We run powder coating lines inside our customers' plants and build our own equipment for them. Good painters are hard to find, so I want a six-axis lead-through spray painting robot arm on its own pedestal. The painter takes the gun by a grip and paints one part with the arm following; after that the arm repeats the job. We need about 60 a year. Our own technicians will repair it on site, with hand tools and parts they can order anywhere. Aim for a mid-priced machine: cost counts, but not more than uptime.

It has to carry 3 kg at the tool flange, with the load's centre within 200 mm of the flange's centre. The wrist must reach 1.8 m from the turning axis and swing through 200°. It should move at 1.5 m/s anywhere from 1 m out, turn the gun at 400°/s and repeat within 2 mm. Leading it shouldn't take more than about 50 N at the grip. If air or power fails, it stays where it is. Powder gets everywhere in the booth and the gun runs at 100 kV, so think about sealing and earthing.

Keep it under 350 kg, and the pedestal with its connectors inside a 700 mm square. It bolts to our floor frames with four M20 bolts on a 420 mm square. Our tools need a 42 mm flange with a 20 H7 pilot, six M6 on a 30 mm circle and a 4 mm dowel; the gun has a 38 mm round collar. There's shop air at 7 bar on 8 mm tube. Our controls people build the cabinet, which stands outside the booth and feeds 230 V motors of 2,850 W in all. You do everything from the pedestal's connectors onward.

The designer's answer:

**What leading by hand asks for**

The arm is two machines in one. In playback it needs stiff drives. In teaching it must feel light, so the drives have to let go and something else must carry the weight. Low moving mass helps both.

Links of 1000 and 1210 mm, kept at least 60° from straight, reach √(1000² + 1210² + 1000 × 1210) = 1917 mm. The wrist adds 103 mm, giving 2020 mm to the crossing of yaw and roll.

Speed is hardest 1 m out, where the links stand 127° from straight. There 1.5 m/s asks 1.5/(1.0 × sin 127°) = 1.88 rad/s, or 108°/s, of the shoulder. I set the three main axes to 120°/s.

**Where the weight goes**

| Choice | Taken | Rejected, and why |
|---|---|---|
| Teaching | a clutch after each gearbox | driving the motors backwards: a 164:1 ratio multiplies rotor inertia by 26,800 and adds gearbox drag |
| Elbow drive | in the shoulder body, through a crank and parallel link | drive at the elbow: 7.1 kg × 9.81 × 1.0 m = 70 N m more on the shoulder |
| Wrist drives | at the upper arm's root, with belts | at the forearm's tip: 9.2 kg × 9.81 × 1.21 m = 109 N m more on the elbow |
| Balance | air cylinders | counterweights: 211 N m at 0.3 m needs 72 kg for the shoulder alone, which breaks the 350 kg limit |

The crank alone sets the forearm's slope, so shoulder and elbow can be balanced separately. Their cylinders pull on 90 mm levers. At 5 bar the 80 mm bore gives up to 4536 mm² × 0.5 × 0.09 = 204 N m, and the 63 mm bore 126 N m. Regulators reset them for another gun.

**Torque, axis by axis**

The main drives share a 750 W servo, a 40:1 gearbox and an 8M belt from 22 to 90 teeth. That gives 2.4 × 163.6 × 0.88 = 346 N m rated; current is limited at 600. The wrist's 200 W servos run through 20:1 and 36 to 60 teeth, 33:1. All six motors make 2,850 W.

| Axis | Needed, N m | Rated / peak, N m |
|---|---|---|
| Waist | 270 to full speed in 0.5 s (estimate) | 346 / 600 |
| Shoulder, without air | 211 + 101 to accelerate (estimate) | 346 / 600 |
| Elbow, without air | 135 + 76 (estimate) | 346 / 600 |
| Pitch | 3 kg at 316 mm: 9.3; up to 12.9 at the drive, with yaw's torque | 19 / 30 |
| Yaw | 3 kg at 253 mm: 7.4; up to 9.9 at the drive, with roll's torque | 11 / 16 |
| Roll | 3 kg at 200 mm: 5.9 | 7 / 8.5 |

At 600 N m the belt pulls 600/0.1146 = 5.2 kN. The gearbox's output bearings take 4.8 kN, so each main pinion gets a bridge with a 6203 bearing at its outer end. Two cheeks tie the frame plates together under the elbow drive.

The link acts on the 260 mm crank at 30° or more, so it carries up to 600/(0.26 × sin 30°) = 4.6 kN. It is a braced frame of 25 and 20 mm square tube with solid eyes.

**Holding still, and stopping**

Spring-applied calipers grip discs on shoulder and elbow: 2.4 kN × 0.124 m = 298 N m, against 211 with no air left. A lock valve shuts the air into each cylinder, and pressure switches in series drop the calipers if it leaks. Servo brakes hold the waist and wrist. The roll's clutch slips at 10 N m to spare the mitre gears.

In teaching, clutches and calipers release only while a three-position switch in the grip is held in its middle position. Elastomer buffers stand just past the ranges of the waist, shoulder and elbow.

**Pieces and how they are made**

At 60 a year, moulds and castings don't pay back. Shapes are cut from plate, tube and bar, and only the covers get a simple forming tool.

| Pieces | Material | Process and what it asks |
|---|---|---|
| Pedestal, shoulder frame, base disc | mild steel S235 | mostly laser cut; all but disc and door are welded; seats are cut last |
| Body panels | steel DC01, 1.5 mm | laser cut, flanged, rolled |
| Upper arm, 4 mm; forearm, 3 mm | aluminium 5052-H32 | laser cut, bent, welded; the forearm's sides are too deep for one U, so two halves meet along the top |
| Shoulder shaft, arm hub, seal sleeves, brake discs | steel C45 | turned or laser cut; seal tracks ground |
| Wrist shafts, link pin | alloy steel 42CrMo4 | turned or ground from tempered bar |
| Wheels, drum, housings | aluminium 6061-T6 | turned, then milled |
| Foot, side and motor covers, belt guards | ABS | vacuum formed; draft on the walls |
| Grip | PA12 | powder printed, with the wire ways inside |

Servos, gearboxes, clutches, encoders, calipers, cylinders, bearings and belts are bought. The mitre gears are hardened stock types finished to order: two at hub and bore, all but one with a pair of keyways.

**Wrist**

Three belts run up the arm to idlers on the elbow shaft, and three more run down the forearm. One turns the drum for pitch. The others drive nested shafts through mitre gears for yaw and roll. Each forearm belt has its own tension roller. The controller must subtract the coupling between these axes.

**Powder, charge and hoses**

The servos are IP65, lip seals close the shoulder bearings, a brush closes the crank's slot and foam seals the side cover. Earth leads join pedestal, door, frame, upper arm and forearm; the grip's lead earths a strip under the palm, the gun holder and the gun. The link still needs a lead: its lined rod end and greased bearings may insulate it.

Cables and air rise through the hollow waist. The wrist's harness crosses to the upper arm in a 1.4 m conduit; the arm's forward position needs 1.15 m. The gun's hose runs outside in clips, with 2.6 m between forearm and tail where full reach needs 2.4.

**Assembly and service**

The foot is built with its bearing, belt and drive, joined to the frame and bolted to the pedestal. Then come the shoulder shaft, balancers, drives, crank and covers. The upper arm bolts on; the wrist is built on the bench and slides into the forearm's open end. The link is pinned next, and gun and grip go on last.

Each drive is built on its own plate. Hand valves empty the balancers while the calipers stay shut.

**Check against the brief**

| Target | Verdict |
|---|---|
| 3 kg, centre within 200 mm | met by calculation, at rest; yaw's drive is tightest, 9.9 of 11 N m |
| 1.8 m reach, 200° swing | met: 2.02 m, and 240° about the waist |
| 1.5 m/s from 1 m out | met on joint speed: 108 of 120°/s |
| 400°/s at the gun | met for one wrist axis at a time: 540°/s; axes that move together share it, as their belts are coupled; 400°/s split over pitch and yaw can ask 2 × 283 = 566 and is missed: the wrist needs faster 200 W servos |
| Repeats within 2 mm | to be tested; the encoders sit before the belts and don't see them stretch; that stretch has to be worked out first, and the encoders moved to the joints if it's too much |
| 50 N at the grip | likely missed with the arm folded, to be tested elsewhere; about 30 N m may stay unbalanced, and it feels heavier with the arm folded: 30/(1.0 × sin 143°) = 50 N at 143° from straight, and more beyond, before friction. The balancers' levers must be reworked to leave less |
| Stays put without air or power | met by calculation: 298 against 211 N m |
| Under 350 kg | open: the estimate of 305 kg doesn't yet count what the dust zone adds, which must be worked out and stay under 45 kg; to be weighed with it |
| 700 mm square | met: 600 × 620 mm over the sockets, without the cables' plugs, which have 80 mm left, or the sockets must be recessed; the tail and folded arm overhang it |
| Floor, flange, gun, air, 230 V, 2,850 W | met: four 22 mm holes on 420 mm; 42 mm flange, 20 H7, six M6 and 4 mm dowel on 30 mm; 38 mm clamp; 8 mm inlet; 230 V servos, 3 × 750 + 3 × 200 W |
| Powder and charge | missed so far: the electrical parts aren't certified for explosive dust; sealing and earthing are to be tested |
| Repair on site | missed in part: the waist's endless belt comes out only with the whole arm hoisted off its foot, the shoulder's needs the upper arm off, a belt in the upper arm needs the elbow shaft out, a forearm belt needs wrist and elbow shaft out, and the mitre gears, finished to order, must be kept in stock. A spare belt must hang ready beside the waist's and the shoulder's from assembly on, so that the old one is simply cut out; every second change still takes the longer job, which also hangs the next spare. The room for it in foot and guard has to be worked out. Can you accept the longer job then and for a belt in upper arm or forearm, and a set of finished gears on your shelf? |
| Mid-priced | not costed; quotes are needed before release |

Weak spots:
- The arm has no purge, and nothing here proves it fit for an explosive dust zone. That must be settled before it sprays. Every electrical part in the booth, from the servos to the grip's switches, must become a type certified for that zone or sit in a purged housing that cuts its power when pressure drops, which costs money and room. The calipers' discs stay cool: slipping through the shoulder's whole 140° gives 298 N m × 2.44 rad = 727 J, which warms a 3.7 kg steel disc by less than half a degree. The servos' brakes are dealt with along with their servos. The ABS covers can charge up beside the gun and need a conductive, earthed coat.
- The foot cover leaves a 6 mm gap above the base disc, so the waist relies on its sealed bearing. Powder reaches the belt there, and those in the open fork and forearm ends; these gaps need brushes.
- The gun's hoses allow less than the two turns that yaw and roll could make. Both axes need stops to suit, which the model lacks.

The model that follows still has ordinary electrical parts and no room for spare belts. I won't release it until the dust zone is dealt with, the spare belts have their place and the other changes named above are made.

design.py (build123d, millimetres) builds the pieces and their assembly, and ends with product, the parts list, where each made piece names the folder of its shop programs. Its other words: bodies: what moves as one, the first standing still; joins: how the copies of a body hold; joints: a tree, each at 0 in the pose drawn; flexible: thin and springy; loops: pins that close a linkage; couples: gears, screws, belts and cables; cables: drawn only; order: each copy with the way it comes from, and how far; show: about six seconds of the product at work; stands: false if it is held, hung or bolted down; mounted: what a wall, door or bench holds; bends: pressed aside as the other moves; yearly: how many are made in a year; spec: the ratings, loads, sizes and flows of such a product; drives: what moves each axis; tools: tool points with their payload; unit: two parts of one bought reducer or screw. Part 1 of 6:

FILE: design.py
"""Lead-through spray painting robot: six axes, a parallel link, air balancers and a belt-driven wrist, on its pedestal."""

import math
from functools import cache

from build123d import *


class Sizes:
    """A named set of sizes, for pieces that come in two."""

    def __init__(self, **sizes):
        self.__dict__.update(sizes)


# Skeleton. Each link has x along it and z across it; y is common to all, and the side cover faces -y.
DECK = 500  # top of the pedestal
SHOULDER_HEIGHT = 350
UPPER_ARM, FOREARM, CRANK_ARM = 1000, 1210, 260
LUG_ANGLE = 30  # the link's pivot stands this far above the forearm's line, as the crank does
BALL_DROP = 103  # from axis 4 to axis 6
TAIL_RISE = 28
LEAN, SLOPE, WRIST_TILT = 150.5, 0, 7  # the parked pose: upper arm, forearm and wrist
SHOULDER_RANGE, CRANK_RANGE = (20, 160), (-45, 60)  # of the upper arm and the crank, from level

# Pedestal
STAND, STAND_BOX, STAND_WALL, STAND_TOP, STAND_FLOOR, STAND_CORNER = 600, 580, 4, 15, 10, 30
ANCHOR_SQUARE, ANCHOR_HOLE = 420, 22  # floor bolts M20
HATCH_W, HATCH_H, HATCH_Z, DOOR_T, DOOR_LAP = 400, 340, 245, 4, 24  # service door at the rear
DOOR_SCREWS = [(y * (HATCH_W + DOOR_LAP) / 2, z * (HATCH_H + DOOR_LAP) / 2) for y in (-1, 0, 1) for z in (-1, 0, 1) if y or z]
SOCKET_Z, AIR_Y, AIR_THREAD = -90, -90, 16
MOTOR_SOCKET = Sizes(y=70, flange=63.5, square=49.2, screw=4, hole=4.5, body=52.4, thread=57.2)  # MIL-DTL-5015, shell 36
CONTROL_SOCKET = Sizes(y=-15, flange=50.8, square=39.7, screw=3, hole=3.7, body=41.3, thread=44.5)  # MIL-DTL-5015, shell 28
TANK_D, TANK_L, TANK_X, TANK_FEET = 150, 300, 150, 200  # 5 litres

# Foot and neck, heights above the deck
DISC_R, DISC_T, DISC_BOLTS = 270, 20, 240
SLEW_BORE, SLEW_OD, SLEW_T, SLEW_PITCH, SLEW_OUTER = 115, 240, 28, 178, 217  # crossed roller bearing
SLEW_Z, TABLE_SEAT = 16, 1  # the floor of its seat in the base disc, and the depth of the wheel's seat in the turntable; both are milled and left bare
WAIST_OPENING = SLEW_PITCH + 14  # under its inner ring
HUB_BOLTS, HUB_PILOT = 139, 115  # twelve M8 and a pilot, shared by the three main axes
HUB_DOWEL, HUB_DOWEL_L, DOWEL_ANGLE = 10, 24, 15  # a dowel between two of these screws clocks each wheel and the upper arm
WHEEL_RIM, WHEEL_HUB, WHEEL_LAND = 24, 30, 160
TABLE_Z, TABLE_T, TABLE_R = SLEW_Z + SLEW_T + WHEEL_HUB - TABLE_SEAT, 20, 190
WAIST_BELT_Z = SLEW_Z + SLEW_T + WHEEL_HUB / 2
STOP_R, STOP_ANGLE, BUFFER_L = 170, 143, 40
WAIST_STOP = Sizes(foot=48, rise=(TABLE_Z - DISC_T - BUFFER_L) / 2, pin=30, buffer=60, spigot=18, deep=8, screw=12, sink=26.9, thread=26)
DOME_R, DOME_SKIRT, DOME_EDGE, DOME_WALL, COLLAR_TOP = 273, 26, 46, 3.5, 155
DOME_SCREW_R, DOME_SCREWS, COLLAR_SCREWS, COLLAR_SCREW_Z = 183, (20, 95, 141), (68, 117), 143
NECK_D, NECK_WALL, NECK_L = 194, 8, 133
NECK_Z = TABLE_Z + TABLE_T
DRAFT = 3

# Shoulder body: x points to the nose, and the tail lies toward -x
NOSE_R, TAIL_R, TAIL, PANEL_T = 160, 96, 590, 1.5
TAPER = math.degrees(math.asin((NOSE_R - TAIL_R) / TAIL))
SEAM_Y, COVER_Y, NOSE_FAR_Y, TAIL_FAR_Y, SLOT_Y = -98.5, -100.5, 100, 60, -77
SLOT_ANGLES, COVER_SEAL = (-31, 102), 3
LIP_AT, LIP_H, LIP_GAP, LIP_SEAL_T, LIP_SCREW_H, LIP_SCREWS = 52, 20, 4, 5, 12, (-82, -5, 80)
COVER_DEPTH, COVER_EDGE, COVER_WALL = 90, 94, 3.5
POSTS_AT, POST_INSET, SCOOP_R, SCOOP_Y = (108, 322, 522), 11, 8.5, -108.5
FRAME_T, NEAR_PLATE_Y, FAR_PLATE_Y, TONGUE_Z = 10, -60, 47, 140
TIES, TIE_W, TIE_T, TIE_SCREWS, NOSE_TIE = ((-1, 150), (-1, 400), (1, 400)), 20, 15, (-25, 25), -12
CHEEK_L, CHEEK_Z, CHEEK_NOTCH = 66, 60, 24  # two cheeks tie both plates together under the elbow drive's screws
BOSS_D, BOSS_L, NEAR_BOSS_Y, FAR_BOSS_Y = 100, 34, -39, 30
CUP_SEAT, INNER_SEAL = 6, (50, 58, 4)  # each boss has a seal on both sides of its bearing
TAPER_BORE, TAPER_OD, TAPER_T, SEAL_BORE = 50, 80, 20, 60  # bearings 32010
JOURNAL_D, SHAFT_END_Y, HUB_PIN, HUB_PIN_L, HUB_PIN_Y = 35, -177, 16, 70, 6
HUB_PIN_GRIP = 0.06  # the grooved pin's ridges, drawn as a plain oversize
SHOULDER_BELT_Y, ELBOW_BELT_Y = 82, -151
DISC_BRAKE_R, DISC_BRAKE_T, HUB_FLANGE = 136, 10, 154
SHOULDER_DISC_Y, ELBOW_DISC_Y = -36, -136
CALIPER_R, CALIPER_L, CALIPER_SCREWS, CALIPER_ANGLES, CALIPER_PIN, CALIPER_FLOAT = 138, 90, 19, (35, 186), 12, 1.5
CARRIER_R, CARRIER_T, CARRIER_W, CARRIER_LUG = 166, 20, 60, 10  # the bracket that holds the outer ends of the elbow caliper's pins
LEVER, SHOULDER_LEVER_ANGLE, ELBOW_LEVER_ANGLE, STUD_D, PIVOT_D, PIVOT_BACK = 90, 66, 52, 24, 20, 16
STUD_SPIGOT, STUD_SINK = 14, 22.4  # an ISO 10642 M10 draws each stud, and the elbow balancer's pivot, onto its plate
ARM_STOP = Sizes(foot=32, rise=18, pin=20, buffer=32, spigot=STUD_SPIGOT, deep=3, screw=10, sink=STUD_SINK, thread=15)
CRANK_STOP_R, CRANK_STOP_ANGLE = 135, 21.5  # the crank meets its buffers a degree past each end of the range
DISC_HUB_D, STOP_RING, STOP_LEVER_Y, STOP_LEVER_T, STOP_PAD_T = 76, 100, 18, 10, 15  # the shoulder's stop lever
STOP_LEVER_ANGLE, STOP_HEAD_R, STOP_HEAD_ANGLE, STOP_GAP = 42, (97, 146), 14, 1  # it leads the balancer's stud, and meets a buffer a degree past each end of the range
SHOULDER_BUFFER, BUFFER_R, BUFFER_FLOOR, STOP_BLOCK_T = (45, 28, 40), 121.5, 12, 20
FINE = 1.5  # pitch of the shoulder shaft's lock nut
GUARD_R, GUARD_TAIL_R, GUARD_DEPTH, GUARD_WALL, GUARD_BRIM, GUARD_DRAFT, GUARD_SCREWS = 134, 80, 51, 2.5, 13, 12, (110, 300, 430)
REGULATORS, VALVE_AT, AIR_SET_Z = (-215, -262), -305, -45
BOARD_AT, BOARD_L, BOARD_W, BOARD_T, BOARD_HOLES, BOARD_POST = (-394, -61), 130, 64, 2, (60, 27), 10
CASE_L, CASE_W, CASE_H, CASE_WALL, CASE_LID, CASE_SCREWS = 150, 74, 38, 2, 3, (70.5, 32.5)  # the board's dust-tight box
PLUGS = {"supply": (51, -22), "control": (31.5, -22), "wrist": (6, -22), "shoulder encoder": (-12, -22), "shoulder clutch": (-27, -22), "elbow encoder": (-45, -22), "elbow clutch": (-45, 22), "valve": (45, 22),
         "shoulder pressure": (8, 26), "elbow pressure": (28, 26)}
LEADS = dict.fromkeys(PLUGS, 4) | {"supply": 8, "control": 6, "wrist": 6}  # their diameters
FLOOR_EARTHS, DOOR_EARTH, FRAME_EARTH, ARM_EARTH = [(-250, 110), (-250, -110)], (140, SOCKET_Z), (-95, -126), (73, 28)  # earth studs M6, on faces that are masked from the paint
CONDUIT_AT, CONDUIT_Y, CONDUIT_THREAD, CONDUIT_BORE, CONDUIT_D = 180, -79, 32, 27, 34

# Toothed belts: pitch, width, land inside the pitch line, tooth depth, back, groove width, teeth on the wheel and on the pinion
BELT_8M = Sizes(pitch=8, width=21, land=0.69, depth=3.4, back=1.6, groove=5.2, wheel=90, pinion=22, cord="carbon")
BELT_5M = Sizes(pitch=5, width=9, land=0.57, depth=2.1, back=1.1, groove=3.2, wheel=60, pinion=36, cord="carbon")
WAIST_TEETH, SHOULDER_TEETH, ELBOW_TEETH, ARM_TEETH = 112, 190, 212, 380
FOREARM_TEETH = 2 * FOREARM // BELT_5M.pitch + BELT_5M.wheel + 1  # each belt's tension roller takes up the odd tooth

# The two sizes of drive. Each is a servo, a planetary gearbox, a plate, a clutch with its pulley and a ring encoder; z = 0 is the plate's face
MAIN = Sizes(belt=BELT_8M, ratio=40, frame=80, motor=62, cap=33, motor_shaft=19, motor_pilot=70, gearbox=96, flange=84, pilot=60, bolts=35, bolt=6, motor_bolts=32,
             plate=10, shaft=20, collar=25, reach=40, key=6, clutch=82, field=22, rotor=30, stub=40, armature=70, pulley=52, face=25, head_turn=90, socket=25)
WRIST = Sizes(belt=BELT_5M, ratio=20, frame=60, motor=80, cap=20, motor_shaft=14, motor_pilot=50, gearbox=60, flange=62, pilot=40, bolts=25, bolt=5, motor_bolts=25,
              plate=4, shaft=14, collar=20, reach=30, key=5, clutch=56, field=17, rotor=25, stub=47, armature=48, pulley=41, face=13, head_at=39, head_turn=180, socket=34)
WAIST = Sizes(**vars(MAIN) | {"motor": 97})  # its servo is longer by the holding brake
GEARBOX_SHOULDER = 4  # from a gearbox's face to the shoulder of its shaft, against which the clutch's rotor is clamped
SLIDE_L, SLIDE_W, SLIDE_SCREWS, SLIDE_TRAVEL, JACK_SCREW = 84, 136, (25, 56), 3, (6, 12)
PINION_BEARING = (17, 40, 12)  # 6203, in the outer end of each main pinion
BRIDGE_T, BRIDGE_FOOT, BRIDGE_POST, BRIDGE_STEP, BRIDGE_SCREW, BRIDGE_ROOF, BRIDGE_SPAN = 20, (42.5, 66), (38.5, 48), 40, 57, (65.5, 73), 33  # the bridge that carries it
READER_T, READER_SCREWS = 8, [(46.5, 31), (46.5, 37)]  # a main encoder's head, on the side of the bridge

# Crank and link
CRANK_Y, CRANK_T, CRANK_POCKET, CRANK_HUB, CRANK_TIP = -99, 20, 2, 68, 24
CRANK_PIN_D, CRANK_CAP_D, CRANK_CAP_L, CRANK_CAP_FLOOR = 32, 40, 18, 2
CRANK_COLLAR, CRANK_SPIGOT, CRANK_SEAT, CRANK_SCREW = 44, 28, 10, 16
CRANK_BEARING_OD, CRANK_BEARING_T = 55, 14  # bearings 32907, back to back
CRANK_SEAL, SEAL_ROOM, SEAL_COLLAR_L = (45, CRANK_BEARING_OD, 4), 5, 7  # a seal closes each end of the hub
TUBE, RUNG, TUBE_WALL, TUBE_CORNER = 25, 20, 1.5, 3
NEAR_BAR_Y, FAR_BAR_Y, BAR_START, KINK, KINK_ANGLE, RUNGS = 86, 258.5, 36, 556, 20, (571, 395)
ROD_EYE, PIN_CAP_D = 12, 26
LINK_PIN_D, LINK_BEARING, LINK_SPACER_D = 20, (20, 42, 12), 26  # bearings 6004
EYE_W, EYE_END, EYE_NECK, EYE_SPIGOT = 30, 18, 22, 12  # a solid eye ends each bar, so far beyond and short of the pin
BAR_END = UPPER_ARM - EYE_NECK

# Upper arm: the outline runs round these circles (x, z, radius; a negative radius is hollow)
ARM_OUTLINE = [(0, 0, 163), (450, -657, -600), (800, 114, 200), (UPPER_ARM, 0, 70), (90, 110, 125)]
ARM_MID_Y, BOX_HALF, FORK_HALF, JOG, ARM_WALL, WALL_ENDS = 180, 52, 76, (530, 700), 4, (715, 900)
DOUBLER_R, DOUBLER_T, ACCESS_D = 130, 8, 170
DRIVE_Z, DRIVE_STEP = {"yaw": -12, "pitch": 62, "roll": 136}, {"yaw": -46, "pitch": 0, "roll": 24}  # wrist drives
BRACKET_W, BRACKET_BASE, BRACKET_L, BRACKET_SCREWS = 70, 56, 86, (76, 22)
HOOD_BASE, HOOD_TOP = [(0, 0, 146), (255, -34, 30), (255, 150, 30), (90, 172, 42)], [(110, 10, 40), (200, -12, 24), (208, 148, 24), (125, 150, 28)]
HOOD_DEPTH, HOOD_WALL, HOOD_BRIM, HOOD_DRUM = 199, 2.6, 14, 48
HOOD_SCREWS = [(-154, 0), (-15, -153), (292, -20), (292, 140), (105, 220), (-88, 127)]
ARM_GLAND_X, BUSH_AT, BUSH_D = 250, (30, 150), 40
ARM_BUFFER_AT, ARM_BUFFER_Y, ARM_BUFFER_D, ARM_BUFFER_TIP, ARM_BUFFER_H = 166, 172, 45, 32, 28  # on the front wall's straight, from its upper end; the link's short rung meets it
ARM_RIB_AT, ARM_RIB_H = 69, 14  # across the fork, inside the front wall's end

# Elbow and forearm
ELBOW_D, ELBOW_CAP_D, ELBOW_SPIGOT, ELBOW_STUB, HOUSING_D, HOUSING_T, HOUSING_PILOT, HOUSING_BOLTS = 20, 48, 20, 14, 80, 13, 48, 32
FORE_HALF, FORE_WALL, FORE_BOTTOM, FORE_ROOT_TOP, FORE_FALL, TIP_R = 58, 3, -60, 103, 2.1, 61
WEB_START, WEB_END, ROOT_FLAP, ROOT_FALL, TOP_SLOT, TOP_SLOT_W, NOTCH_W = 106, 1182, 88, 21, 1108, 46, 48
PANEL_SPAN, PANEL_FLANGE, EDGE_Z, EDGE_SCREWS = (290, 1135), 16, -52, [305, 365, 425, 485, *range(665, 1086, 60), 1105]
BUMPER_SPAN, BUMPER_T, BUMPER_SCREWS, RUNG_PAD = (551, 619), 2, (565, 605), (60, 100, 4)
TENSION_BOLTS, TENSION_SLOT, ROLLER_X, ROLLER_D = (1029, 1056), 6, 930, 40  # the slot gives 2.5 mm of belt each way
ROLLER_W, ROLLER_OFFSET, ROLLER_BEARING = 11, 6, (10, 26, 8)  # each belt has its own roller, whose middle stands so far off its own arm
PITCH_ARM_TURN = 147  # the middle belt's arm points the other way, and stands on spacers on the far side
EARTH_SCREWS = [(145, 20), (1140, 0)]
CLIPS_AT, HOSE_D, HOSE_RISE, CLIP_FOOT, TAIL_CLIP_Y = (400, 1007), 36, 25, 34, 5
BLOCK_HALF, BLOCK_R, BLOCK_BORE, BLOCK_SCREWS = 50, 26, 32, (38, 43)
FLANGE_D, FLANGE_T, FLANGE_BOSS, FLANGE_SCREWS = 96, 5, 36, (20, 35)
TRACK = 11  # from one belt to the next on an idler
FORE_BELT_Y = {"yaw": 134, "pitch": 202, "roll": 226}
ARM_BELT_Y = {"yaw": FORE_BELT_Y["yaw"] + TRACK, "pitch": FORE_BELT_Y["pitch"] - TRACK, "roll": FORE_BELT_Y["roll"] - TRACK}
IDLER_Y = {axis: (FORE_BELT_Y[axis] + ARM_BELT_Y[axis]) / 2 for axis in FORE_BELT_Y}

# Wrist: its own y is measured from the drum's middle
WRIST_Y, DRUM_R, DRUM_HALF, DRUM_FLAT, LID_BOLTS, PULLEY_FLANGE = 176, 60, 21, 54, 41.5, 63
BALL_R, BALL_FLAT, BALL_NECK, BALL_THREAD, BALL_PITCH, BALL_THREAD_L = 35, 27, 42, 35, 1.5, 9.5
WRIST_SHAFT, YAW_SHAFT, GEAR_BOLTS, COLLAR_BOLTS, COLLAR_T = 10, 20, 17.5, 22, 5
YAW_HEAD_D, YAW_THREAD, YAW_PITCH, YAW_NUT_D, YAW_SEAL = 25, 18, 1, 30, (28, 35, 4)
YAW_HEAD, NECK_FACE, YAW_NUT_FACE, YAW_END = 28.5, 62, 69, 75.5  # from axis 4: the underside of the yaw shaft's head, the ball's neck, the nut and the shaft's end
SMALL_MITRE, LARGE_MITRE = Sizes(module=1.5, teeth=20, face=7, back=21), Sizes(module=2, teeth=26, face=9, back=29)
TOOL_FLANGE, TOOL_PILOT, TOOL_BOLTS, TOOL_FACE = 42, 20, 30, 53
TOOL_DOWEL, TOOL_DOWEL_ANGLE = 4, 30

# Gun and grip, from axis 4 with the gun pointing down
STEM_D, STEM_TOP, STEM_FOOT = 16, (-52, -139), (-81, -207)
BAR_X, BAR_W, BAR_T, BAR_HEAD, BAR_STEP, BAR_FOOT = -90, 36, 6, 18, -278, -370
GUN_X, GUN_Z, GUN_SPIGOT, CLAMP_T, GRIP_SCREWS = -36, -362, 38, 16, (-226, -258)
GRIP_ANGLE, GRIP_ROOT = 13, (-128, -240)
GRIP_PLATE, GRIP_PLATE_SCREWS = (76, 10, 1.5), (-30, 30)  # the earthed strip under the palm
BAR_EARTH_Z, BAR_SPARE_Z = -300, -322

LOW, HIGH = (Align.CENTER, Align.CENTER, Align.MIN), (Align.CENTER, Align.CENTER, Align.MAX)
WAYS = {"+z": (0, 0, 0), "-z": (180, 0, 0), "+y": (-90, 0, 0), "-y": (90, 0, 0), "+x": (0, 90, 0), "-x": (0, -90, 0)}
PITCH = {2.5: 0.45, 3: 0.5, 4: 0.7, 5: 0.8, 6: 1, 8: 1.25, 10: 1.5, 12: 1.75, 16: 2}  # ISO coarse threads
CLEAR = {3: 3.4, 4: 4.5, 5: 5.5, 6: 6.6, 8: 9, 10: 11, 12: 13.5, 16: 17.5}
HEAD = {3: 5.5, 4: 7, 5: 8.5, 6: 10, 8: 13, 10: 16, 12: 18, 16: 24}  # ISO 4762
CLINCH_HOLE = 6.4  # M5 self-clinching nut
FIT = 0.02  # taken off a spigot that slides into an H7 bore
PILOT_PLAY = 0.2  # on the pilots of the waist bearing, the main wheels and the drum's lid
# Small pieces that a hand meets are tumbled. Outside weld seams are dressed round, and the short edges that no cutter reaches are brushed by hand before the coat.
EDGE_BREAK = 0.3  # chamfer on the cut edges that a hand meets, on pedestal, door, nose panel, crank, upper arm and forearm; it is left out of the solids
PRESS = 0.012  # a bearing's seat is so much smaller than its outer ring: M7


def sin(angle):
    return math.sin(math.radians(angle))


def cos(angle):
    return math.cos(math.radians(angle))


def polar(radius, angle):
    return radius * cos(angle), radius * sin(angle)


def at(x, y, z, way="+z", turn=0):
    """A place whose z points the given way."""
    return Location((x, y, z), WAYS[way]) * Rot(0, 0, turn)


def swung(x, z, angle):
    """A frame at x, z that is swung about y, from x toward z."""
    return Location((x, 0, z), (0, -angle, 0))


def round_of(radius, count, z=0, way="+z", start=0):
    return [Rot(0, 0, start + 360 * k / count) * at(radius, 0, z, way) for k in range(count)]


def corners(x, y, z=0, way="+z"):
    return [at(i * x, j * y, z, way) for i in (1, -1) for j in (1, -1)]


def across(y):
    """The plane of a link's x and z, at y. It faces -y."""
    return Plane.XZ.offset(-y)


def half_section(*points):
    """Half the section of a turned piece, from (radius, z) corners; a third number chamfers that corner."""
    outline = []
    for before, corner, after in zip(points[-1:] + points[:-1], points, points[1:] + points[:1]):
        here = Vector(corner[:2])
        outline += [here + (Vector(other[:2]) - here).normalized() * corner[2] for other in (before, after)] if len(corner) > 2 else [here]
    with BuildSketch(Plane.XZ) as section:
        with BuildLine():
            Polyline(outline, close=True)
        make_face()
    return section.sketch


def tangent(a, b):
    """The outward angle of the straight that leaves circle a for circle b, both (x, y, radius)."""
    return math.degrees(math.atan2(b[1] - a[1], b[0] - a[0]) - math.acos((a[2] - b[2]) / math.dist(a[:2], b[:2])))


def run(circles, inset=0, closed=True):
    """The straights and arcs of a band that is drawn anticlockwise round circles (x, y, radius), moved inward by inset."""
    pairs = list(zip(circles, circles[1:] + circles[:1]))[:None if closed else -1]
    angles = [tangent(a, b) for a, b in pairs]
    on = lambda c, angle: Vector(c[:2]) + Vector(polar(c[2] - inset, angle))
    edges = []
    for k, (a, b) in enumerate(pairs):
        edges.append(Edge.make_line(on(a, angles[k]), on(b, angles[k])))
        if closed or k + 1 < len(pairs):
            leaving = angles[(k + 1) % len(pairs)]
            sweep = (leaving - angles[k]) % 360 - (360 if b[2] < 0 else 0)
            edges.append(Edge.make_three_point_arc(on(b, angles[k]), on(b, angles[k] + sweep / 2), on(b, leaving)))
    return edges


def taut(circles, inset=0):
    """The face inside such a band."""
    return Face(Wire(run(circles, inset)))


def strip(circles, thickness):
    """The edge view of a bent sheet: it starts and ends at circles of no radius, and its thickness lies inward."""
    outer, inner = run(circles, 0, False), run(circles, thickness, False)
    face = Face(Wire([*outer, Edge.make_line(outer[-1] @ 1, inner[-1] @ 1), *inner, Edge.make_line(inner[0] @ 0, outer[0] @ 0)]))
    return face if face.normal_at().Z > 0 else -face


def drilled(d, depth):
    Cylinder(d / 2, depth, align=HIGH, mode=Mode.SUBTRACT)


def tapped(d, depth, run_out=2.5):
    """A blind thread; the tap drill goes so many pitches deeper."""
    drilled(d, depth)
    drilled(round(d - PITCH[d], 1), depth + run_out * PITCH[d])


def counterbored(d, sink, depth):
    drilled(HEAD[d] + 1.5, sink)
    drilled(CLEAR[d], depth)


def seat(outside):
    """The radius of the seat for a bearing of that size."""
    return (outside - PRESS) / 2


def pitch_radius(belt, teeth):
    return teeth * belt.pitch / (2 * math.pi)


def centres(belt, teeth):
    """The distance between wheel and pinion at which a belt of so many teeth is taut."""
    large, small = pitch_radius(belt, belt.wheel), pitch_radius(belt, belt.pinion)
    distance = teeth * belt.pitch / 2
    for _ in range(30):
        lean = math.asin((large - small) / distance)
        distance = (teeth * belt.pitch - math.pi * (large + small) - 2 * lean * (large - small)) / (2 * math.cos(lean))
    return distance


def forearm_run(height):
    """The pitch line of a forearm belt, whose lower strand its tension roller lifts when it stands at that height."""
    wheel = pitch_radius(BELT_5M, BELT_5M.wheel)
    return (0, 0, wheel), (ROLLER_X, height, -ROLLER_D / 2 - BELT_5M.back), (FOREARM, 0, wheel)


def roller_height():
    """Where the roller makes these belts taut."""
    low, high = -50, 0
    for _ in range(24):
        middle = (low + high) / 2
        slack = sum(edge.length for edge in run(forearm_run(middle))) < FOREARM_TEETH * BELT_5M.pitch
        low, high = (middle, high) if slack else (low, middle)
    return round(low, 2)


def flank(side, along, inset=0):
    """A frame on the body's top (1) or underside (-1), so far behind the nose's round; its z points outward."""
    return swung(0, 0, TAPER if side > 0 else 180 - TAPER) * Pos(-side * along, 0, NOSE_R - inset)


def flat(place):
    return place.position.X, place.position.Z


def web(x):
    """A frame on top of the forearm, at x."""
    return swung(x, FORE_ROOT_TOP - (x - WEB_START) * sin(FORE_FALL) / cos(FORE_FALL), -FORE_FALL)


ROLLER_AT = (ROLLER_X, roller_height())
STOPS = [polar(STOP_R, side * STOP_ANGLE) for side in (1, -1)]
SHOULDER_STOPS = [end + SHOULDER_LEVER_ANGLE + TAIL_RISE + STOP_LEVER_ANGLE + side * (STOP_HEAD_ANGLE + STOP_GAP) for end, side in zip(SHOULDER_RANGE, (-1, 1))]  # the angles of the buffers' faces
CRANK_STOPS = [polar(CRANK_STOP_R, end + TAIL_RISE + side * CRANK_STOP_ANGLE) for end, side in zip(CRANK_RANGE, (-1, 1))]
CRANK_OUTLINE = [(0, 0, CRANK_HUB / 2 + 4), (CRANK_ARM, 0, CRANK_TIP)]
WHEEL_DOWEL, FACING_DOWEL = polar(HUB_BOLTS / 2, DOWEL_ANGLE), polar(HUB_BOLTS / 2, -DOWEL_ANGLE)  # in a wheel, and in a piece that faces the other way
PITCH_ARM = swung(*ROLLER_AT, PITCH_ARM_TURN) * Pos(-ROLLER_AT[0], 0, -ROLLER_AT[1])
PITCH_BOLTS = [flat(PITCH_ARM * Pos(x, 0, 0)) for x in TENSION_BOLTS]
BODY_OUTLINE = [(0, 0, NOSE_R), (-TAIL, 0, TAIL_R)]
GUARD_OUTLINE = [(0, 0, GUARD_R), (-TAIL, 0, GUARD_TAIL_R)]
WAIST_CENTRES, SHOULDER_CENTRES, ELBOW_CENTRES, ARM_CENTRES = centres(BELT_8M, WAIST_TEETH), centres(BELT_8M, SHOULDER_TEETH), centres(BELT_8M, ELBOW_TEETH), centres(BELT_5M, ARM_TEETH)
DRIVE_X = {axis: UPPER_ARM - math.sqrt(ARM_CENTRES**2 - z**2) for axis, z in DRIVE_Z.items()}
POSTS = [flat(flank(side, along, POST_INSET)) for side in (1, -1) for along in POSTS_AT]
TIE_PLACES = [*(flank(side, along, PANEL_T) for side, along in TIES), swung(0, 0, NOSE_TIE - 90) * Pos(0, 0, math.sqrt((NOSE_R - PANEL_T) ** 2 - (TIE_W / 2) ** 2))]
GUARD_TAPER = math.degrees(math.asin((GUARD_R - GUARD_TAIL_R) / TAIL))
GUARD_HOLES = [flat(swung(0, 0, GUARD_TAPER if side > 0 else 180 - GUARD_TAPER) * Pos(-side * along, 0, GUARD_R + GUARD_BRIM / 2)) for side in (1, -1) for along in GUARD_SCREWS]
GUARD_HOLES += [polar(GUARD_R + GUARD_BRIM / 2, angle) for angle in (-70, 0, 70)]
LINK_PIVOT = polar(CRANK_ARM, LUG_ANGLE)
BLOCK_X = LINK_PIVOT[0] - (LINK_PIVOT[1] - flat(web(LINK_PIVOT[0]))[1]) * sin(FORE_FALL) * cos(FORE_FALL)
BLOCK_H = math.dist(LINK_PIVOT, flat(web(BLOCK_X)))

# Balancing cylinders, ISO 15552, with their rod ends, ISO 8139
SHOULDER_AIR = Sizes(bore=80, stroke=90, square=94, body=218, cap=43, bolts=36, bolt=10, collar=45, nose=34, rod=25, out=46, thread=20, eye=77, ball=25, y=-1.5, anchor=(-458, -8), block=96.5)
ELBOW_AIR = Sizes(bore=63, stroke=150, square=75, body=271, cap=37, bolts=28.25, bolt=8, collar=45, nose=28, rod=20, out=37, thread=16, eye=64, ball=21, y=-99, anchor=(-469, 48), block=72)
G_3_8, G_1_8 = Sizes(d=16.66, pitch=1.337), Sizes(d=9.73, pitch=0.907)  # pipe threads, ISO 228
LOCK_VALVE, LOCK_VALVE_H, LOCK_PORT_H, SWITCH_L = 24, 28, 16, 42  # the valve in each cylinder's port, and the pressure switch on it
BLEED_L, BLEED_HOLE_D = 22, 24  # the bleed valve on its near side, and the hole in the near plate through which a key opens the shoulder's


# Standard parts


def socket(size, depth):
    """The hexagon socket of a screw, at the current place."""
    with BuildSketch() as key:
        RegularPolygon(size / 2, 6, major_radius=False)
    return Solid.extrude(key.face(), (0, 0, -depth))


@cache
def make_cap_screw(d, length):  # ISO 4762
    with BuildPart() as screw:
        revolve(half_section((0, -length), (d / 2, -length, d / 10), (d / 2, 0), (HEAD[d] / 2, 0), (HEAD[d] / 2, d, d / 10), (0, d)), Axis.Z)
        with Locations((0, 0, d)):
            add(socket({3: 2.5, 4: 3, 5: 4, 6: 5, 8: 6, 10: 8, 12: 10, 16: 14}[d], 0.55 * d), mode=Mode.SUBTRACT)
    return screw.part


@cache
def make_button_screw(d, length):  # ISO 7380
    head, high = {3: 5.7, 4: 7.6, 5: 9.5, 6: 10.5}[d] / 2, 0.55 * d
    with BuildPart() as screw:
        revolve(half_section((0, -length), (d / 2, -length, d / 10), (d / 2, 0), (head, 0), (head, 0.15 * high), (0.8 * head, 0.65 * high), (0.42 * head, high), (0, high)), Axis.Z)
        with Locations((0, 0, high)):
            add(socket({3: 2, 4: 2.5, 5: 3, 6: 4}[d], 0.35 * d), mode=Mode.SUBTRACT)
    return screw.part


@cache
def make_sunk_screw(d, length):  # ISO 10642
    with BuildPart() as screw:
        revolve(half_section((0, -length), (d / 2, -length, d / 10), (d / 2, -0.62 * d), (1.12 * d, 0), (0, 0)), Axis.Z)
        add(socket({6: 4, 8: 5, 10: 6, 12: 8}[d], 0.4 * d), mode=Mode.SUBTRACT)
    return screw.part


@cache
def make_hex_bolt(d, length):  # ISO 4017
    with BuildPart() as bolt:
        with BuildSketch():
            RegularPolygon(HEAD[d] / 2, 6, major_radius=False)
        extrude(amount=2 * d / 3)
        Cylinder(d / 2, length, align=HIGH)
    return bolt.part


@cache
def make_set_screw(d, length):  # ISO 4026
    with BuildPart() as screw:
        revolve(half_section((0, -length), (d / 2, -length, d / 8), (d / 2, 0), (0, 0)), Axis.Z)
        add(socket(d / 2, 0.45 * d), mode=Mode.SUBTRACT)
    return screw.part


@cache
def make_tapping_screw(length):  # 2.9 pan head
    with BuildPart() as screw:
        revolve(half_section((0, -length), (0.3, -length), (1.45, 2.3 - length), (1.45, 0), (2.75, 0), (2.75, 2.4, 1), (0, 2.4)), Axis.Z)
        with Locations((0, 0, 2.4)):
            Box(2.8, 0.6, 1.4, align=HIGH, mode=Mode.SUBTRACT)
            Box(0.6, 2.8, 1.4, align=HIGH, mode=Mode.SUBTRACT)
    return screw.part


@cache
def make_nut(d, flats, high):
    with BuildPart() as nut:
        with BuildSketch():
            RegularPolygon(flats / 2, 6, major_radius=False)
            Circle(d / 2, mode=Mode.SUBTRACT)
        extrude(amount=high)
    return nut.part


@cache
def make_clinch_nut():  # M5
    with BuildPart() as nut:
        revolve(half_section((2.5, -0.9), (CLINCH_HOLE / 2, -0.9), (CLINCH_HOLE / 2, 0), (4.35, 0), (4.35, 2), (2.5, 2)), Axis.Z)
    return nut.part


@cache
def make_insert(d, length):  # heat-set
    with BuildPart() as insert:
        revolve(half_section((d / 2, 0), (d / 2, -length), (d / 2 + 0.5, -length), (d / 2 + 0.5, 0)), Axis.Z)
    return insert.part


@cache
def make_ring(bore, outside, length):
    """A washer, shim, bush or spacer that stands on z = 0."""
    with BuildPart() as ring:
        with BuildSketch():
            Circle(outside / 2)
            Circle(bore / 2, mode=Mode.SUBTRACT)
        extrude(amount=length)
    return ring.part


@cache
def make_standoff(d, flats, length, stud):
    """Hexagon standoff, male below z = 0 and female at the top."""
    with BuildPart() as post:
        with BuildSketch():
            RegularPolygon(flats / 2, 6, major_radius=False)
        extrude(amount=length)
        Cylinder(d / 2, stud, align=HIGH)
        with Locations((0, 0, length)):
            drilled(d, 2.5 * d)
    return post.part


@cache
def make_key(width, high, length):  # DIN 6885 A; it lies along z, on x = 0
    with BuildPart() as key:
        with BuildSketch(Plane.YZ):
            SlotOverall(length, width, rotation=90)
        extrude(amount=high)
    return key.part


@cache
def make_square_key(width, length):  # DIN 6885 B; it lies along z, on x = 0
    with BuildPart() as key:
        Box(width, width, length, align=(Align.MIN, Align.CENTER, Align.CENTER))
    return key.part


@cache
def make_dowel(d, length):  # it stands on z = 0
    with BuildPart() as dowel:
        revolve(half_section((0, 0), (d / 2, 0, d / 10), (d / 2, length, d / 10), (0, length)), Axis.Z)
    return dowel.part


SMALL_CLIP, LARGE_CLIP = Sizes(groove=9.6, t=1, lug=3.3, b=1.8, hole=1.5, wide=3, gap=2.4), Sizes(groove=19, t=1.2, lug=4, b=2.6, hole=2, wide=4, gap=3.6)


@cache
def make_circlip(c):  # DIN 471
    inner, eye = c.groove / 2, c.gap / 2 + c.wide / 2
    with BuildPart() as ring:
        with BuildSketch() as outline:
            with Locations((0, 0.2 * c.b)):
                Circle(inner + 0.8 * c.b)
            with Locations((-eye, -0.6 * inner), (eye, -0.6 * inner)):
                Rectangle(c.wide, inner + c.lug, align=(Align.CENTER, Align.MAX))
            Circle(inner + c.lug, mode=Mode.INTERSECT)
            Circle(inner, mode=Mode.SUBTRACT)
            Rectangle(c.gap, inner + 2 * c.lug, align=(Align.CENTER, Align.MAX), mode=Mode.SUBTRACT)
            fillet(outline.vertices(), 0.15 * c.b)
            down = math.sqrt((inner + c.lug - c.hole) ** 2 - eye**2)
            with Locations((-eye, -down), (eye, -down)):  # for the pliers
                Circle(c.hole / 2, mode=Mode.SUBTRACT)
        extrude(amount=c.t)
    return ring.part


@cache
def make_inner_ring(bore, outside, width):  # of a ball bearing
    with BuildPart() as ring:
        race = (bore + 0.32 * (outside - bore)) / 2
        revolve(half_section((bore / 2, 0, 0.3), (race, 0), (race, width), (bore / 2, width, 0.3)), Axis.Z)
    return ring.part


@cache
def make_outer_ring(bore, outside, width):  # with the balls and seals
    with BuildPart() as ring:
        race = (bore + 0.32 * (outside - bore)) / 2 + 0.25
        revolve(half_section((race, 0), (outside / 2, 0, 0.3), (outside / 2, width, 0.3), (race, width)), Axis.Z)
    return ring.part


@cache
def make_taper_cup():  # its back is on z = 0
    with BuildPart() as cup:
        revolve(half_section((33.6, 0), (TAPER_OD / 2, 0, 1), (TAPER_OD / 2, 15.5), (38, 15.5)), Axis.Z)
    return cup.part


@cache
def make_taper_cone():  # with its rollers
    with BuildPart() as cone:
        revolve(half_section((TAPER_BORE / 2, 0), (29, 0), (29, 2), (34.1, 2), (37.9, 15.4), (31.5, 17.5), (31.5, TAPER_T), (TAPER_BORE / 2, TAPER_T, 1)), Axis.Z)
    return cone.part


@cache
def make_crank_cup():  # its back is on z = 0
    with BuildPart() as cup:
        revolve(half_section((23.8, 0), (CRANK_BEARING_OD / 2, 0, 0.6), (CRANK_BEARING_OD / 2, 11.5), (26, 11.5)), Axis.Z)
    return cup.part


@cache
def make_crank_cone():  # with its rollers
    with BuildPart() as cone:
        revolve(half_section((JOURNAL_D / 2, 0), (20.5, 0), (20.5, 1.5), (24, 1.5), (25.9, 11.4), (22, 12.5), (22, CRANK_BEARING_T), (JOURNAL_D / 2, CRANK_BEARING_T, 0.6)), Axis.Z)
    return cone.part


@cache
def make_shaft_seal(bore, outside, width):  # its open side is on z = 0
    with BuildPart() as seal:
        lip, rim, wall = bore / 2, outside / 2, width / 4
        revolve(half_section((rim, 0), (rim, width), (lip + wall / 2, width), (lip, wall), (lip + 1.25 * wall, wall / 2), (lip + 1.5 * wall, width - wall), (rim - wall, width - wall), (rim - wall, 0)), Axis.Z)
    return seal.part


def make_lock_nut():  # KM 7, M35 x 1.5
    with BuildPart() as nut:
        revolve(half_section((JOURNAL_D / 2, 0), (22, 0), (26, 3), (26, 8), (JOURNAL_D / 2, 8)), Axis.Z)
        with PolarLocations(26, 4):
            Box(4, 5, 16, mode=Mode.SUBTRACT)
    return nut.part


def make_slew_outer():
    p, v, c = SLEW_PITCH / 2 + 0.25, 8, SLEW_T / 2
    with BuildPart() as ring:
        revolve(half_section((p, 0), (SLEW_OD / 2, 0, 1.4), (SLEW_OD / 2, SLEW_T, 1.4), (p, SLEW_T), (p, c + v), (p + v, c), (p, c - v)), Axis.Z)
        with Locations(round_of(SLEW_OUTER / 2, 12, SLEW_T, start=15)):
            counterbored(8, 9, SLEW_T)
    return ring.part


def make_slew_inner():
    p, v, c = SLEW_PITCH / 2 - 0.25, 8, SLEW_T / 2
    with BuildPart() as ring:
        revolve(half_section((SLEW_BORE / 2, 0, 1.4), (p, 0), (p, c - v), (p + v, c), (p, c + v), (p, SLEW_T), (SLEW_BORE / 2, SLEW_T, 1.4)), Axis.Z)
        with Locations(round_of(HUB_BOLTS / 2, 12, 0, "-z")):
            counterbored(8, 9, SLEW_T)
    return ring.part


# Drives


def grooves(belt, teeth, phase=0):
    """The grooves of a toothed pulley, as a sketch to cut it with; one lies at the angle phase."""
    floor = pitch_radius(belt, teeth) - belt.land - belt.depth - 0.1
    with BuildSketch() as sketch:
        with PolarLocations(floor + belt.groove, teeth, phase):
            SlotOverall(2 * belt.groove, belt.groove)
    return sketch.sketch


def tip_radius(belt, teeth):
    return round(pitch_radius(belt, teeth) - belt.land, 2)


@cache
def make_belt(belt, teeth, phase=0, circles=None):
    """An endless toothed belt about z: the wheel is at the origin and the pinion on +x, unless its circles are given. A tooth lies at phase on the wheel."""
    large = pitch_radius(belt, belt.wheel)
    circles = circles or ((0, 0, large), (centres(belt, teeth), 0, pitch_radius(belt, belt.pinion)))
    edges = run(circles)
    lengths = [edge.length for edge in edges]

    def point(s, depth):  # s along the pitch line, from where it leaves the wheel
        s %= sum(lengths)
        for edge, length in zip(edges, lengths):
            if s <= length:
                return edge @ (s / length) + Vector(0, 0, 1).cross(edge % (s / length)) * depth
            s -= length

    root, tip, first = 0.45 * belt.groove, 0.2 * belt.groove, large * math.radians(180 + phase - tangent(*circles[:2]) % 360)
    tooth = [(-root, belt.land - 0.05), (-tip, belt.land + belt.depth - 0.2), (tip, belt.land + belt.depth - 0.2), (root, belt.land - 0.05)]
    inside = Wire.make_polygon([point(first + k * belt.pitch + s, depth) for k in range(teeth) for s, depth in tooth])
    with BuildPart() as band:
        extrude(Pos(0, 0, -belt.width / 2) * Face(Wire(run(circles, -belt.back)), [inside]), amount=belt.width, dir=(0, 0, 1))
    return band.part


@cache
def make_servo_stator(s):  # its flange is on z = 0
    with BuildPart() as case:
        with BuildSketch():
            RectangleRounded(s.frame, s.frame, s.frame / 12)
        extrude(amount=-s.motor)
        with Locations(corners(s.frame / 2, s.frame / 2, -8)):  # room for the screws
            Box(s.frame / 2.6, s.frame / 2.6, s.motor, align=HIGH, mode=Mode.SUBTRACT)
        Cylinder(s.motor_pilot / 2 - FIT, 3, align=LOW)
        with Locations((0, 0, -s.motor)):  # encoder cover
            Cylinder(0.35 * s.frame, s.cap, align=HIGH)
        with Locations(Rot(0, 0, s.head_turn) * Pos(s.frame / 2, 0, -s.socket)):  # keyed socket for power and feedback
            Box(30, 20, 22)
        with Locations(corners(s.motor_bolts, s.motor_bolts)):
            drilled(CLEAR[s.bolt - 1], 8)
        shaft, stack = s.motor_shaft / 2 + 0.05, 0.26 * s.frame + 0.5
        revolve(half_section((0, 3), (shaft, 3), (shaft, -12), (stack, -12), (stack, 10 - s.motor), (shaft, 10 - s.motor), (shaft, -s.motor - 4), (stack, -s.motor - 4),
                             (stack, -s.motor - 12), (0, -s.motor - 12)), Axis.Z, mode=Mode.SUBTRACT)
    return case.part


@cache
def make_servo_rotor(s):  # shaft, magnets and encoder disc
    shaft, stack = s.motor_shaft / 2, 0.26 * s.frame
    with BuildPart() as rotor:
        revolve(half_section((0, 25), (shaft, 25, 0.5), (shaft, -12.2), (stack, -12.2), (stack, 10.2 - s.motor), (shaft, 10.2 - s.motor), (shaft, -s.motor - 7), (stack - 2, -s.motor - 7),
                             (stack - 2, -s.motor - 9), (0, -s.motor - 9)), Axis.Z)
        with Locations((shaft - 0.6 * s.key, 0, 15)):
            add(make_key(s.key, s.key, 16))
    return rotor.part


@cache
def make_gearbox_housing(s):  # its output face is on z = 0; the ring gear is in its wall
    with BuildPart() as housing:
        with BuildSketch():
            RectangleRounded(s.flange, s.flange, 5)
        extrude(amount=-14)
        Cylinder(s.frame / 2, s.gearbox, align=HIGH)
        with BuildSketch(Plane.XY.offset(-s.gearbox)):
            RectangleRounded(s.frame, s.frame, s.frame / 12)
        extrude(amount=14)
        Cylinder(s.pilot / 2 - FIT, 3, align=LOW)
        ring, hub = 0.4 * s.frame, s.motor_shaft / 2 + 5.05
        revolve(half_section((0, 3), (s.collar / 2 + 0.05, 3), (s.collar / 2 + 0.05, -14), (ring, -14), (ring, 27 - s.gearbox), (hub, 27 - s.gearbox), (hub, 3.5 - s.gearbox),
                             (s.motor_pilot / 2, 3.5 - s.gearbox), (s.motor_pilot / 2, -s.gearbox), (0, -s.gearbox)), Axis.Z, mode=Mode.SUBTRACT)
        with Locations(corners(s.bolts, s.bolts)):
            drilled(s.bolt, 14)
        with Locations(corners(s.motor_bolts, s.motor_bolts, -s.gearbox, "-z")):
            drilled(s.bolt - 1, 14)
    return housing.part


@cache
def make_gearbox_sun(s):  # with the keyed hub for the servo's shaft
    hub, floor = s.motor_shaft / 2 + 5, 26 - s.gearbox
    with BuildPart() as sun:
        revolve(half_section((s.motor_shaft / 2, 5 - s.gearbox, 0.5), (hub, 5 - s.gearbox), (hub, floor + 1.2), (hub + 3, floor + 1.2), (hub + 3, floor + 4), (5, floor + 4), (5, -20), (0, -20), (0, floor),
                             (s.motor_shaft / 2, floor)), Axis.Z)
        with Locations((0, 0, floor)):
            Box(s.motor_shaft / 2 + 0.4 * s.key + 0.2, s.key, 22, align=(Align.MIN, Align.CENTER, Align.MAX), mode=Mode.SUBTRACT)
    return sun.part


@cache
def make_gearbox_carrier(s):  # the planets, their carrier and the keyed output shaft with its shoulder
    ring = 0.4 * s.frame - 0.3
    with BuildPart() as carrier:
        revolve(half_section((0, s.reach), (s.shaft / 2, s.reach, 0.5), (s.shaft / 2, GEARBOX_SHOULDER), (s.collar / 2, GEARBOX_SHOULDER), (s.collar / 2, -14.2), (ring, -14.2), (ring, 30.3 - s.gearbox),
                             (5.2, 30.3 - s.gearbox), (5.2, -19.5), (0, -19.5)), Axis.Z)
        with Locations((s.shaft / 2 - 0.6 * s.key, 0, (GEARBOX_SHOULDER + s.reach) / 2)):
            add(make_key(s.key, s.key, s.reach - 2 * GEARBOX_SHOULDER))
        with Locations((0, 0, s.reach)):
            drilled(s.bolt, 16)
    return carrier.part


def washer_seat(s):
    """Where the end washer bears on a clutch's rotor: just beyond the shaft's end."""
    return s.reach - s.plate + 0.5


@cache
def make_clutch_field(s):  # the coil, on its flange
    with BuildPart() as field:
        with BuildSketch():
            RectangleRounded(s.flange, s.flange, 5)
        extrude(amount=4)
        Cylinder(s.clutch / 2, s.field, align=LOW)
        Cylinder(s.shaft / 2 + 7.3, s.field, align=LOW, mode=Mode.SUBTRACT)
        with Locations(corners(s.bolts, s.bolts, 4)):
            drilled(CLEAR[s.bolt], 4)
    return field.part


@cache
def make_clutch_rotor(s):  # keyed to the shaft and clamped on its shoulder, which sets the air gap; its stub carries the pulley while the clutch is open
    hub, back, recess = s.shaft / 2 + 7, GEARBOX_SHOULDER - s.plate, s.collar / 2 + 0.5
    with BuildPart() as rotor:
        revolve(half_section((s.shaft / 2, back, 0.5), (hub, back), (hub, s.field + 0.3), (s.clutch / 2, s.field + 0.3), (s.clutch / 2, s.rotor), (hub - 1, s.rotor), (hub - 1, s.stub),
                             (recess, s.stub), (recess, washer_seat(s)), (s.shaft / 2, washer_seat(s))), Axis.Z)
        Box(s.shaft / 2 + 0.4 * s.key + 0.2, s.key, 2 * s.stub, align=(Align.MIN, Align.CENTER, Align.CENTER), mode=Mode.SUBTRACT)
    return rotor.part


@cache
def make_clutch_pulley(s):  # the toothed armature with its flanged pulley
    tip, low, high, bore = tip_radius(s.belt, s.belt.pinion), s.pulley - s.face / 2, s.pulley + s.face / 2, s.shaft / 2 + 6
    with BuildPart() as pulley:
        revolve(half_section((bore, s.rotor), (s.armature / 2, s.rotor), (s.armature / 2, low), (tip + 3, low), (tip + 3, low + 1.5), (tip, low + 1.5), (tip, high - 1.5),
                             (tip + 3, high - 1.5), (tip + 3, high), (bore, high)), Axis.Z)
        extrude(Pos(0, 0, low + 1.5) * grooves(s.belt, s.belt.pinion), amount=s.face - 3, mode=Mode.SUBTRACT)
        if s is MAIN:
            with Locations((0, 0, high)):
                drilled(2 * seat(PINION_BEARING[1]), PINION_BEARING[2])
    return pulley.part


def make_encoder_ring(s):  # magnetic scale on the joint side of the clutch
    return make_ring(s.armature, s.armature + 6, s.pulley - s.face / 2 - 1.5 - s.rotor)


@cache
def make_encoder_head(s):  # it stands on a wrist drive's plate, on +x
    foot, top = s.head_at - 7, s.pulley - s.face / 2 - 1.2
    with BuildPart() as head:
        with BuildSketch(across(-6)):
            Polygon((foot, 0), (foot + 13, 0), (foot + 13, top), (s.armature / 2 + 3.5, top), (s.armature / 2 + 3.5, s.rotor + 0.5), (foot, s.rotor + 0.5), align=None)
        extrude(amount=12, dir=(0, 1, 0))
        with Locations((foot + 6.5, 0, 0)):
            Box(13, 26, 4, align=LOW)
        with Locations((s.head_at, 9.5, 4), (s.head_at, -9.5, 4)):
            drilled(CLEAR[3], 4)
    return head.part


READER_SEATS = [at(-BRIDGE_T / 2, y, z, "-x") for y, z in READER_SCREWS]


@cache
def make_main_encoder_head():  # it is screwed to the side of the pinion's bridge
    (y, low), (_, high) = READER_SCREWS
    with BuildPart() as head:
        with BuildSketch(Plane.YZ.offset(-BRIDGE_T / 2)):
            Polygon((BRIDGE_FOOT[0], low - 3), (y + 5, low - 3), (y + 5, high + 3), (MAIN.armature / 2, high + 3), (MAIN.armature / 2, low), (BRIDGE_FOOT[0], low), align=None)
        extrude(amount=-READER_T)
        Cylinder(MAIN.armature / 2 + 3.5, 2 * high, align=LOW, mode=Mode.SUBTRACT)
        with Locations([place * Pos(0, 0, READER_T) for place in READER_SEATS]):
            drilled(CLEAR[3], READER_T)
    return head.part


def drive_holes(s):
    """What a drive needs in its plate: the pilot, four bolts, and on the wrist two M3 for the encoder's head."""
    with BuildSketch() as holes:
        Circle(s.pilot / 2)
        with Locations(corners(s.bolts, s.bolts)):
            Circle(CLEAR[s.bolt] / 2)
        if s is WRIST:
            with Locations([Rot(0, 0, s.head_turn) * Pos(s.head_at, y) for y in (9.5, -9.5)]):
                Circle(1.5)
    return holes.sketch


def air_port(c):
    """The port on a cylinder's rod side."""
    return at(c.square / 2, 0, c.body - c.cap / 2, "+x")


def make_cylinder_barrel(c):  # its rear face is on z = 0, and the ports face +x
    with BuildPart() as barrel:
        with BuildSketch(Plane.XY, Plane.XY.offset(c.body - c.cap)):
            RectangleRounded(c.square, c.square, c.square / 10)
        extrude(amount=c.cap)
        with BuildSketch():
            RectangleRounded(c.square - 3, c.square - 3, c.square / 8)
        extrude(amount=c.body)
        Cylinder(c.collar / 2, c.body + c.nose, align=LOW)
        Cylinder(c.collar / 2, 4, align=HIGH)
        revolve(half_section((0, c.cap), (c.bore / 2, c.cap), (c.bore / 2, c.body - c.cap), (c.rod / 2 + 0.05, c.body - c.cap), (c.rod / 2 + 0.05, c.body + c.nose), (0, c.body + c.nose)), Axis.Z, mode=Mode.SUBTRACT)
        with Locations(corners(c.bolts, c.bolts, 0, "-z")):
            drilled(c.bolt, 18)
        with Locations(air_port(c)):
            drilled(G_3_8.d, 11)
        with Locations(at(c.square / 2, 0, c.cap / 2, "+x")):  # silencer on the open side
            Cylinder(9, 5, align=LOW)
    return barrel.part


SWITCH_PORT, BLEED_PORT = at(LOCK_VALVE / 2, 0, LOCK_PORT_H, "+x"), at(0, -LOCK_VALVE / 2, LOCK_PORT_H, "-y")


@cache
def make_lock_valve():  # it lets air out of its cylinder only while the brakes are released; both side ports are open to the cylinder; its thread points to -z
    with BuildPart() as valve:
        with BuildSketch():
            RectangleRounded(LOCK_VALVE, LOCK_VALVE, 2)
        extrude(amount=LOCK_VALVE_H)
        Cylinder(G_3_8.d / 2, 9, align=HIGH)
        with Locations(SWITCH_PORT, BLEED_PORT):
            drilled(G_1_8.d, 9)
    return valve.part


@cache
def make_pressure_switch():  # its thread points to -z
    with BuildPart() as switch:
        with BuildSketch():
            RegularPolygon(9.5, 6, major_radius=False)
        extrude(amount=10)
        revolve(half_section((0, -7), (G_1_8.d / 2, -7, 0.5), (G_1_8.d / 2, 10), (9, 10), (9, SWITCH_L, 3), (0, SWITCH_L)), Axis.Z)
    return switch.part

@cache
def make_bleed_valve():  # a 4 mm key opens its captive needle, and the air leaves through a sintered silencer; its thread points to -z
    with BuildPart() as valve:
        with BuildSketch():
            RegularPolygon(7, 6, major_radius=False)
        extrude(amount=7)
        revolve(half_section((0, -7), (G_1_8.d / 2, -7, 0.5), (G_1_8.d / 2, 7), (6, 7), (6, BLEED_L, 1), (0, BLEED_L)), Axis.Z)
        with Locations((0, 0, BLEED_L)):
            add(socket(4, 4), mode=Mode.SUBTRACT)
    return valve.part


def make_cylinder_rod(c):  # drawn in
    shoulder, piston = c.body + c.out, c.body - c.cap - c.stroke
    with BuildPart() as rod:
        revolve(half_section((0, c.cap), (c.bore / 2 - 0.05, c.cap), (c.bore / 2 - 0.05, piston), (c.rod / 2, piston), (c.rod / 2, shoulder), (c.thread / 2, shoulder), (c.thread / 2, shoulder + 2 * c.thread, 1),
                             (0, shoulder + 2 * c.thread)), Axis.Z)
    return rod.part


def make_rod_eye(bore, ball, reach, male=False):
    """The body of a rod end: its eye is about y at the origin, and its shank points to -z."""
    with BuildPart() as eye:
        with BuildSketch(Plane.XZ):
            Circle(1.3 * bore)
        extrude(amount=0.36 * ball, both=True)
        shank = bore / 2 if male else 0.7 * bore
        revolve(half_section((0, -reach), (shank, -reach, 0.5), (shank, -1.6 * bore), (0.36 * ball - 0.1, -bore), (0, -bore)), Axis.Z)
        Sphere(0.9 * bore + 0.03, rotation=(90, 0, 0), mode=Mode.SUBTRACT)
        if not male:
            with Locations(at(0, 0, -reach, "-z")):
                drilled(bore, 1.75 * bore)
    return eye.part


def make_rod_ball(bore, ball):
    with BuildPart() as inner:
        Sphere(0.9 * bore, rotation=(90, 0, 0))
        Box(2 * bore, ball, 2 * bore, mode=Mode.INTERSECT)
        Cylinder(bore / 2, ball, rotation=(90, 0, 0), mode=Mode.SUBTRACT)
    return inner.part


CALIPER_PINS = [Pos(CALIPER_R + 7, y, 0) for y in (CALIPER_SCREWS, -CALIPER_SCREWS)]
CALIPER_THREADS = [at(0, 0, 0, "-z"), at(0, 0, CALIPER_L)]


@cache
def make_caliper():  # it floats on two pins, so that both pads bear; x points away from the disc's axis, and the disc lies from z = 14 to 24
    with BuildPart() as caliper:
        with Locations((CALIPER_R + 7, 0, CALIPER_FLOAT)):
            Box(16, 56, CALIPER_L - 2 * CALIPER_FLOAT, align=LOW)
        with Locations((CALIPER_R - 4, 0, CALIPER_FLOAT)):  # reacting jaw
            Box(28, 56, 13.6 - CALIPER_FLOAT, align=LOW)
        with Locations((CALIPER_R - 4, 0, 24.4)):  # sprung jaw
            Box(28, 56, 12, align=LOW)
        with Locations((CALIPER_R - 14, 0, 36.4)):  # air chamber
            Cylinder(27, CALIPER_L - 40, align=LOW)
        with Locations(CALIPER_PINS):
            Cylinder(CALIPER_PIN / 2 + FIT, CALIPER_L, align=LOW, mode=Mode.SUBTRACT)
    return caliper.part


@cache
def make_caliper_pin():
    with BuildPart() as pin:
        Cylinder(CALIPER_PIN / 2, CALIPER_L, align=LOW)
        with Locations(CALIPER_THREADS):
            drilled(8, 18)
    return pin.part


@cache
def make_regulator():  # with its gauge, on a foot
    with BuildPart() as regulator:
        Box(38, 62, 3, align=LOW)
        Box(38, 38, 40, align=LOW)
        revolve(half_section((0, 40), (17, 40), (12, 58), (15, 58), (15, 74, 2), (0, 74)), Axis.Z)
        with Locations(at(0, 19, 24, "+y")):
            Cylinder(13, 2, align=LOW)
        with Locations((0, 26, 3), (0, -26, 3)):
            drilled(CLEAR[4], 3)
    return regulator.part


def make_valve():
    with BuildPart() as valve:
        Box(22, 62, 3, align=LOW)
        Box(22, 38, 30, align=LOW)
        Box(18, 28, 60, align=LOW)
        with Locations((0, 26, 3), (0, -26, 3)):
            drilled(CLEAR[4], 3)
    return valve.part


def make_tank():  # it lies along y on two feet
    with BuildPart() as tank:
        with Locations(at(0, 0, TANK_D / 2 + 15, "+y")):
            Cylinder(TANK_D / 2, TANK_L)
        fillet(tank.edges().filter_by(GeomType.CIRCLE), 50)
        with Locations((0, TANK_FEET / 2, 0), (0, -TANK_FEET / 2, 0)):
            Box(TANK_D + 50, 30, 4, align=LOW)
            Box(70, 30, 30, align=LOW)
        with Locations(at(0, 0, TANK_D / 2 + 15, "+y")):
            Cylinder(TANK_D / 2 - 2.5, TANK_L - 100, mode=Mode.SUBTRACT)
        with Locations((0, 40, TANK_D + 13), (0, -40, TANK_D + 13)):  # inlet and outlet
            Cylinder(9, 22, align=LOW)
        with Locations(corners(TANK_D / 2 + 12, TANK_FEET / 2, 4)):
            drilled(CLEAR[8], 4)
    return tank.part


@cache
def make_panel_socket(s):  # keyed circular connector on a square flange
    with BuildPart() as connector:
        with BuildSketch():
            RectangleRounded(s.flange, s.flange, 5)
        extrude(amount=4)
        Cylinder(s.body / 2, 18, align=HIGH)
        Cylinder(s.thread / 2, 26, align=LOW)
        with Locations((0, 0, 26)):
            drilled(s.thread - 7, 18)
        with Locations((0, s.thread / 2 - 4, 8)):
            Box(3, 4, 18, align=LOW)
        with Locations(corners(s.square / 2, s.square / 2, 4)):
            drilled(s.hole, 4)
    return connector.part


def make_board_box():
    with BuildPart() as box:
        with BuildSketch():
            RectangleRounded(CASE_L, CASE_W, 4)
        extrude(amount=CASE_H)
        with BuildSketch(Plane.XY.offset(CASE_WALL)):
            Rectangle(CASE_L - 2 * CASE_WALL, CASE_W - 2 * CASE_WALL)
            with Locations(corners(*CASE_SCREWS)):
                Circle(4, mode=Mode.SUBTRACT)
        extrude(amount=CASE_H, mode=Mode.SUBTRACT)
        with Locations(corners(*CASE_SCREWS, CASE_H)):
            drilled(4, 12)
        with Locations(corners(*BOARD_HOLES, CASE_WALL)):
            drilled(CLEAR[3], CASE_WALL)
    return box.part


def make_board_lid():  # with a sealing grommet over each plug
    with BuildPart() as lid:
        with BuildSketch():
            RectangleRounded(CASE_L, CASE_W, 4)
        extrude(amount=CASE_LID)
        for name, place in PLUGS.items():
            with Locations((*place, CASE_LID + 2)):
                Cylinder(LEADS[name] / 2 + 3, 2, align=HIGH)
                drilled(LEADS[name], CASE_LID + 2)
        with Locations(corners(*CASE_SCREWS, CASE_LID)):
            drilled(CLEAR[4], CASE_LID)
    return lid.part


def make_rubber_buffer():  # its stud points to -z
    with BuildPart() as buffer:
        revolve(half_section((0, -10), (4, -10, 0.8), (4, 0), (ARM_BUFFER_D / 2, 0), (ARM_BUFFER_D / 2, 3), (ARM_BUFFER_TIP / 2, ARM_BUFFER_H, 2), (0, ARM_BUFFER_H)), Axis.Z)
    return buffer.part


@cache
def make_gland(thread, bore, length):  # its thread points to -z
    with BuildPart() as gland:
        with BuildSketch():
            RegularPolygon(thread / 2 + 3, 6, major_radius=False)
        extrude(amount=6)
        revolve(half_section((0, -length), (thread / 2, -length), (thread / 2, 3), (thread / 2 + 2.5, 3), (thread / 2 + 2.5, 26, 2), (0, 26)), Axis.Z)
        Cylinder(bore / 2, 80, mode=Mode.SUBTRACT)
    return gland.part


def make_cable_bush():  # it snaps into a wall that lies under z = 0
    r = BUSH_D / 2
    with BuildPart() as bush:
        revolve(half_section((r - 2, 2, 0.8), (r + 2, 2, 0.5), (r + 2, 0), (r - 0.05, 0), (r - 0.05, -ARM_WALL - 0.05), (r + 0.4, -ARM_WALL - 0.05), (r - 0.6, -ARM_WALL - 4), (r - 2, -ARM_WALL - 4, 0.5)), Axis.Z)
    return bush.part


@cache
def make_hose_clip():  # its foot is on z = 0, and the hose runs along x
    with BuildPart() as clip:
        with BuildSketch(Plane.YZ):
            with Locations((0, HOSE_RISE)):
                Circle(HOSE_D / 2 + 4)
            with Locations((-16, 0)):
                Rectangle(56, 3, align=(Align.CENTER, Align.MIN))
            Rectangle(24, 8, align=(Align.CENTER, Align.MIN))
            with Locations((0, HOSE_RISE)):
                Circle(HOSE_D / 2 + 0.5, mode=Mode.SUBTRACT)
        extrude(amount=7.5, both=True)
        with Locations((0, -CLIP_FOOT, 3)):
            drilled(CLEAR[5], 3)
    return clip.part
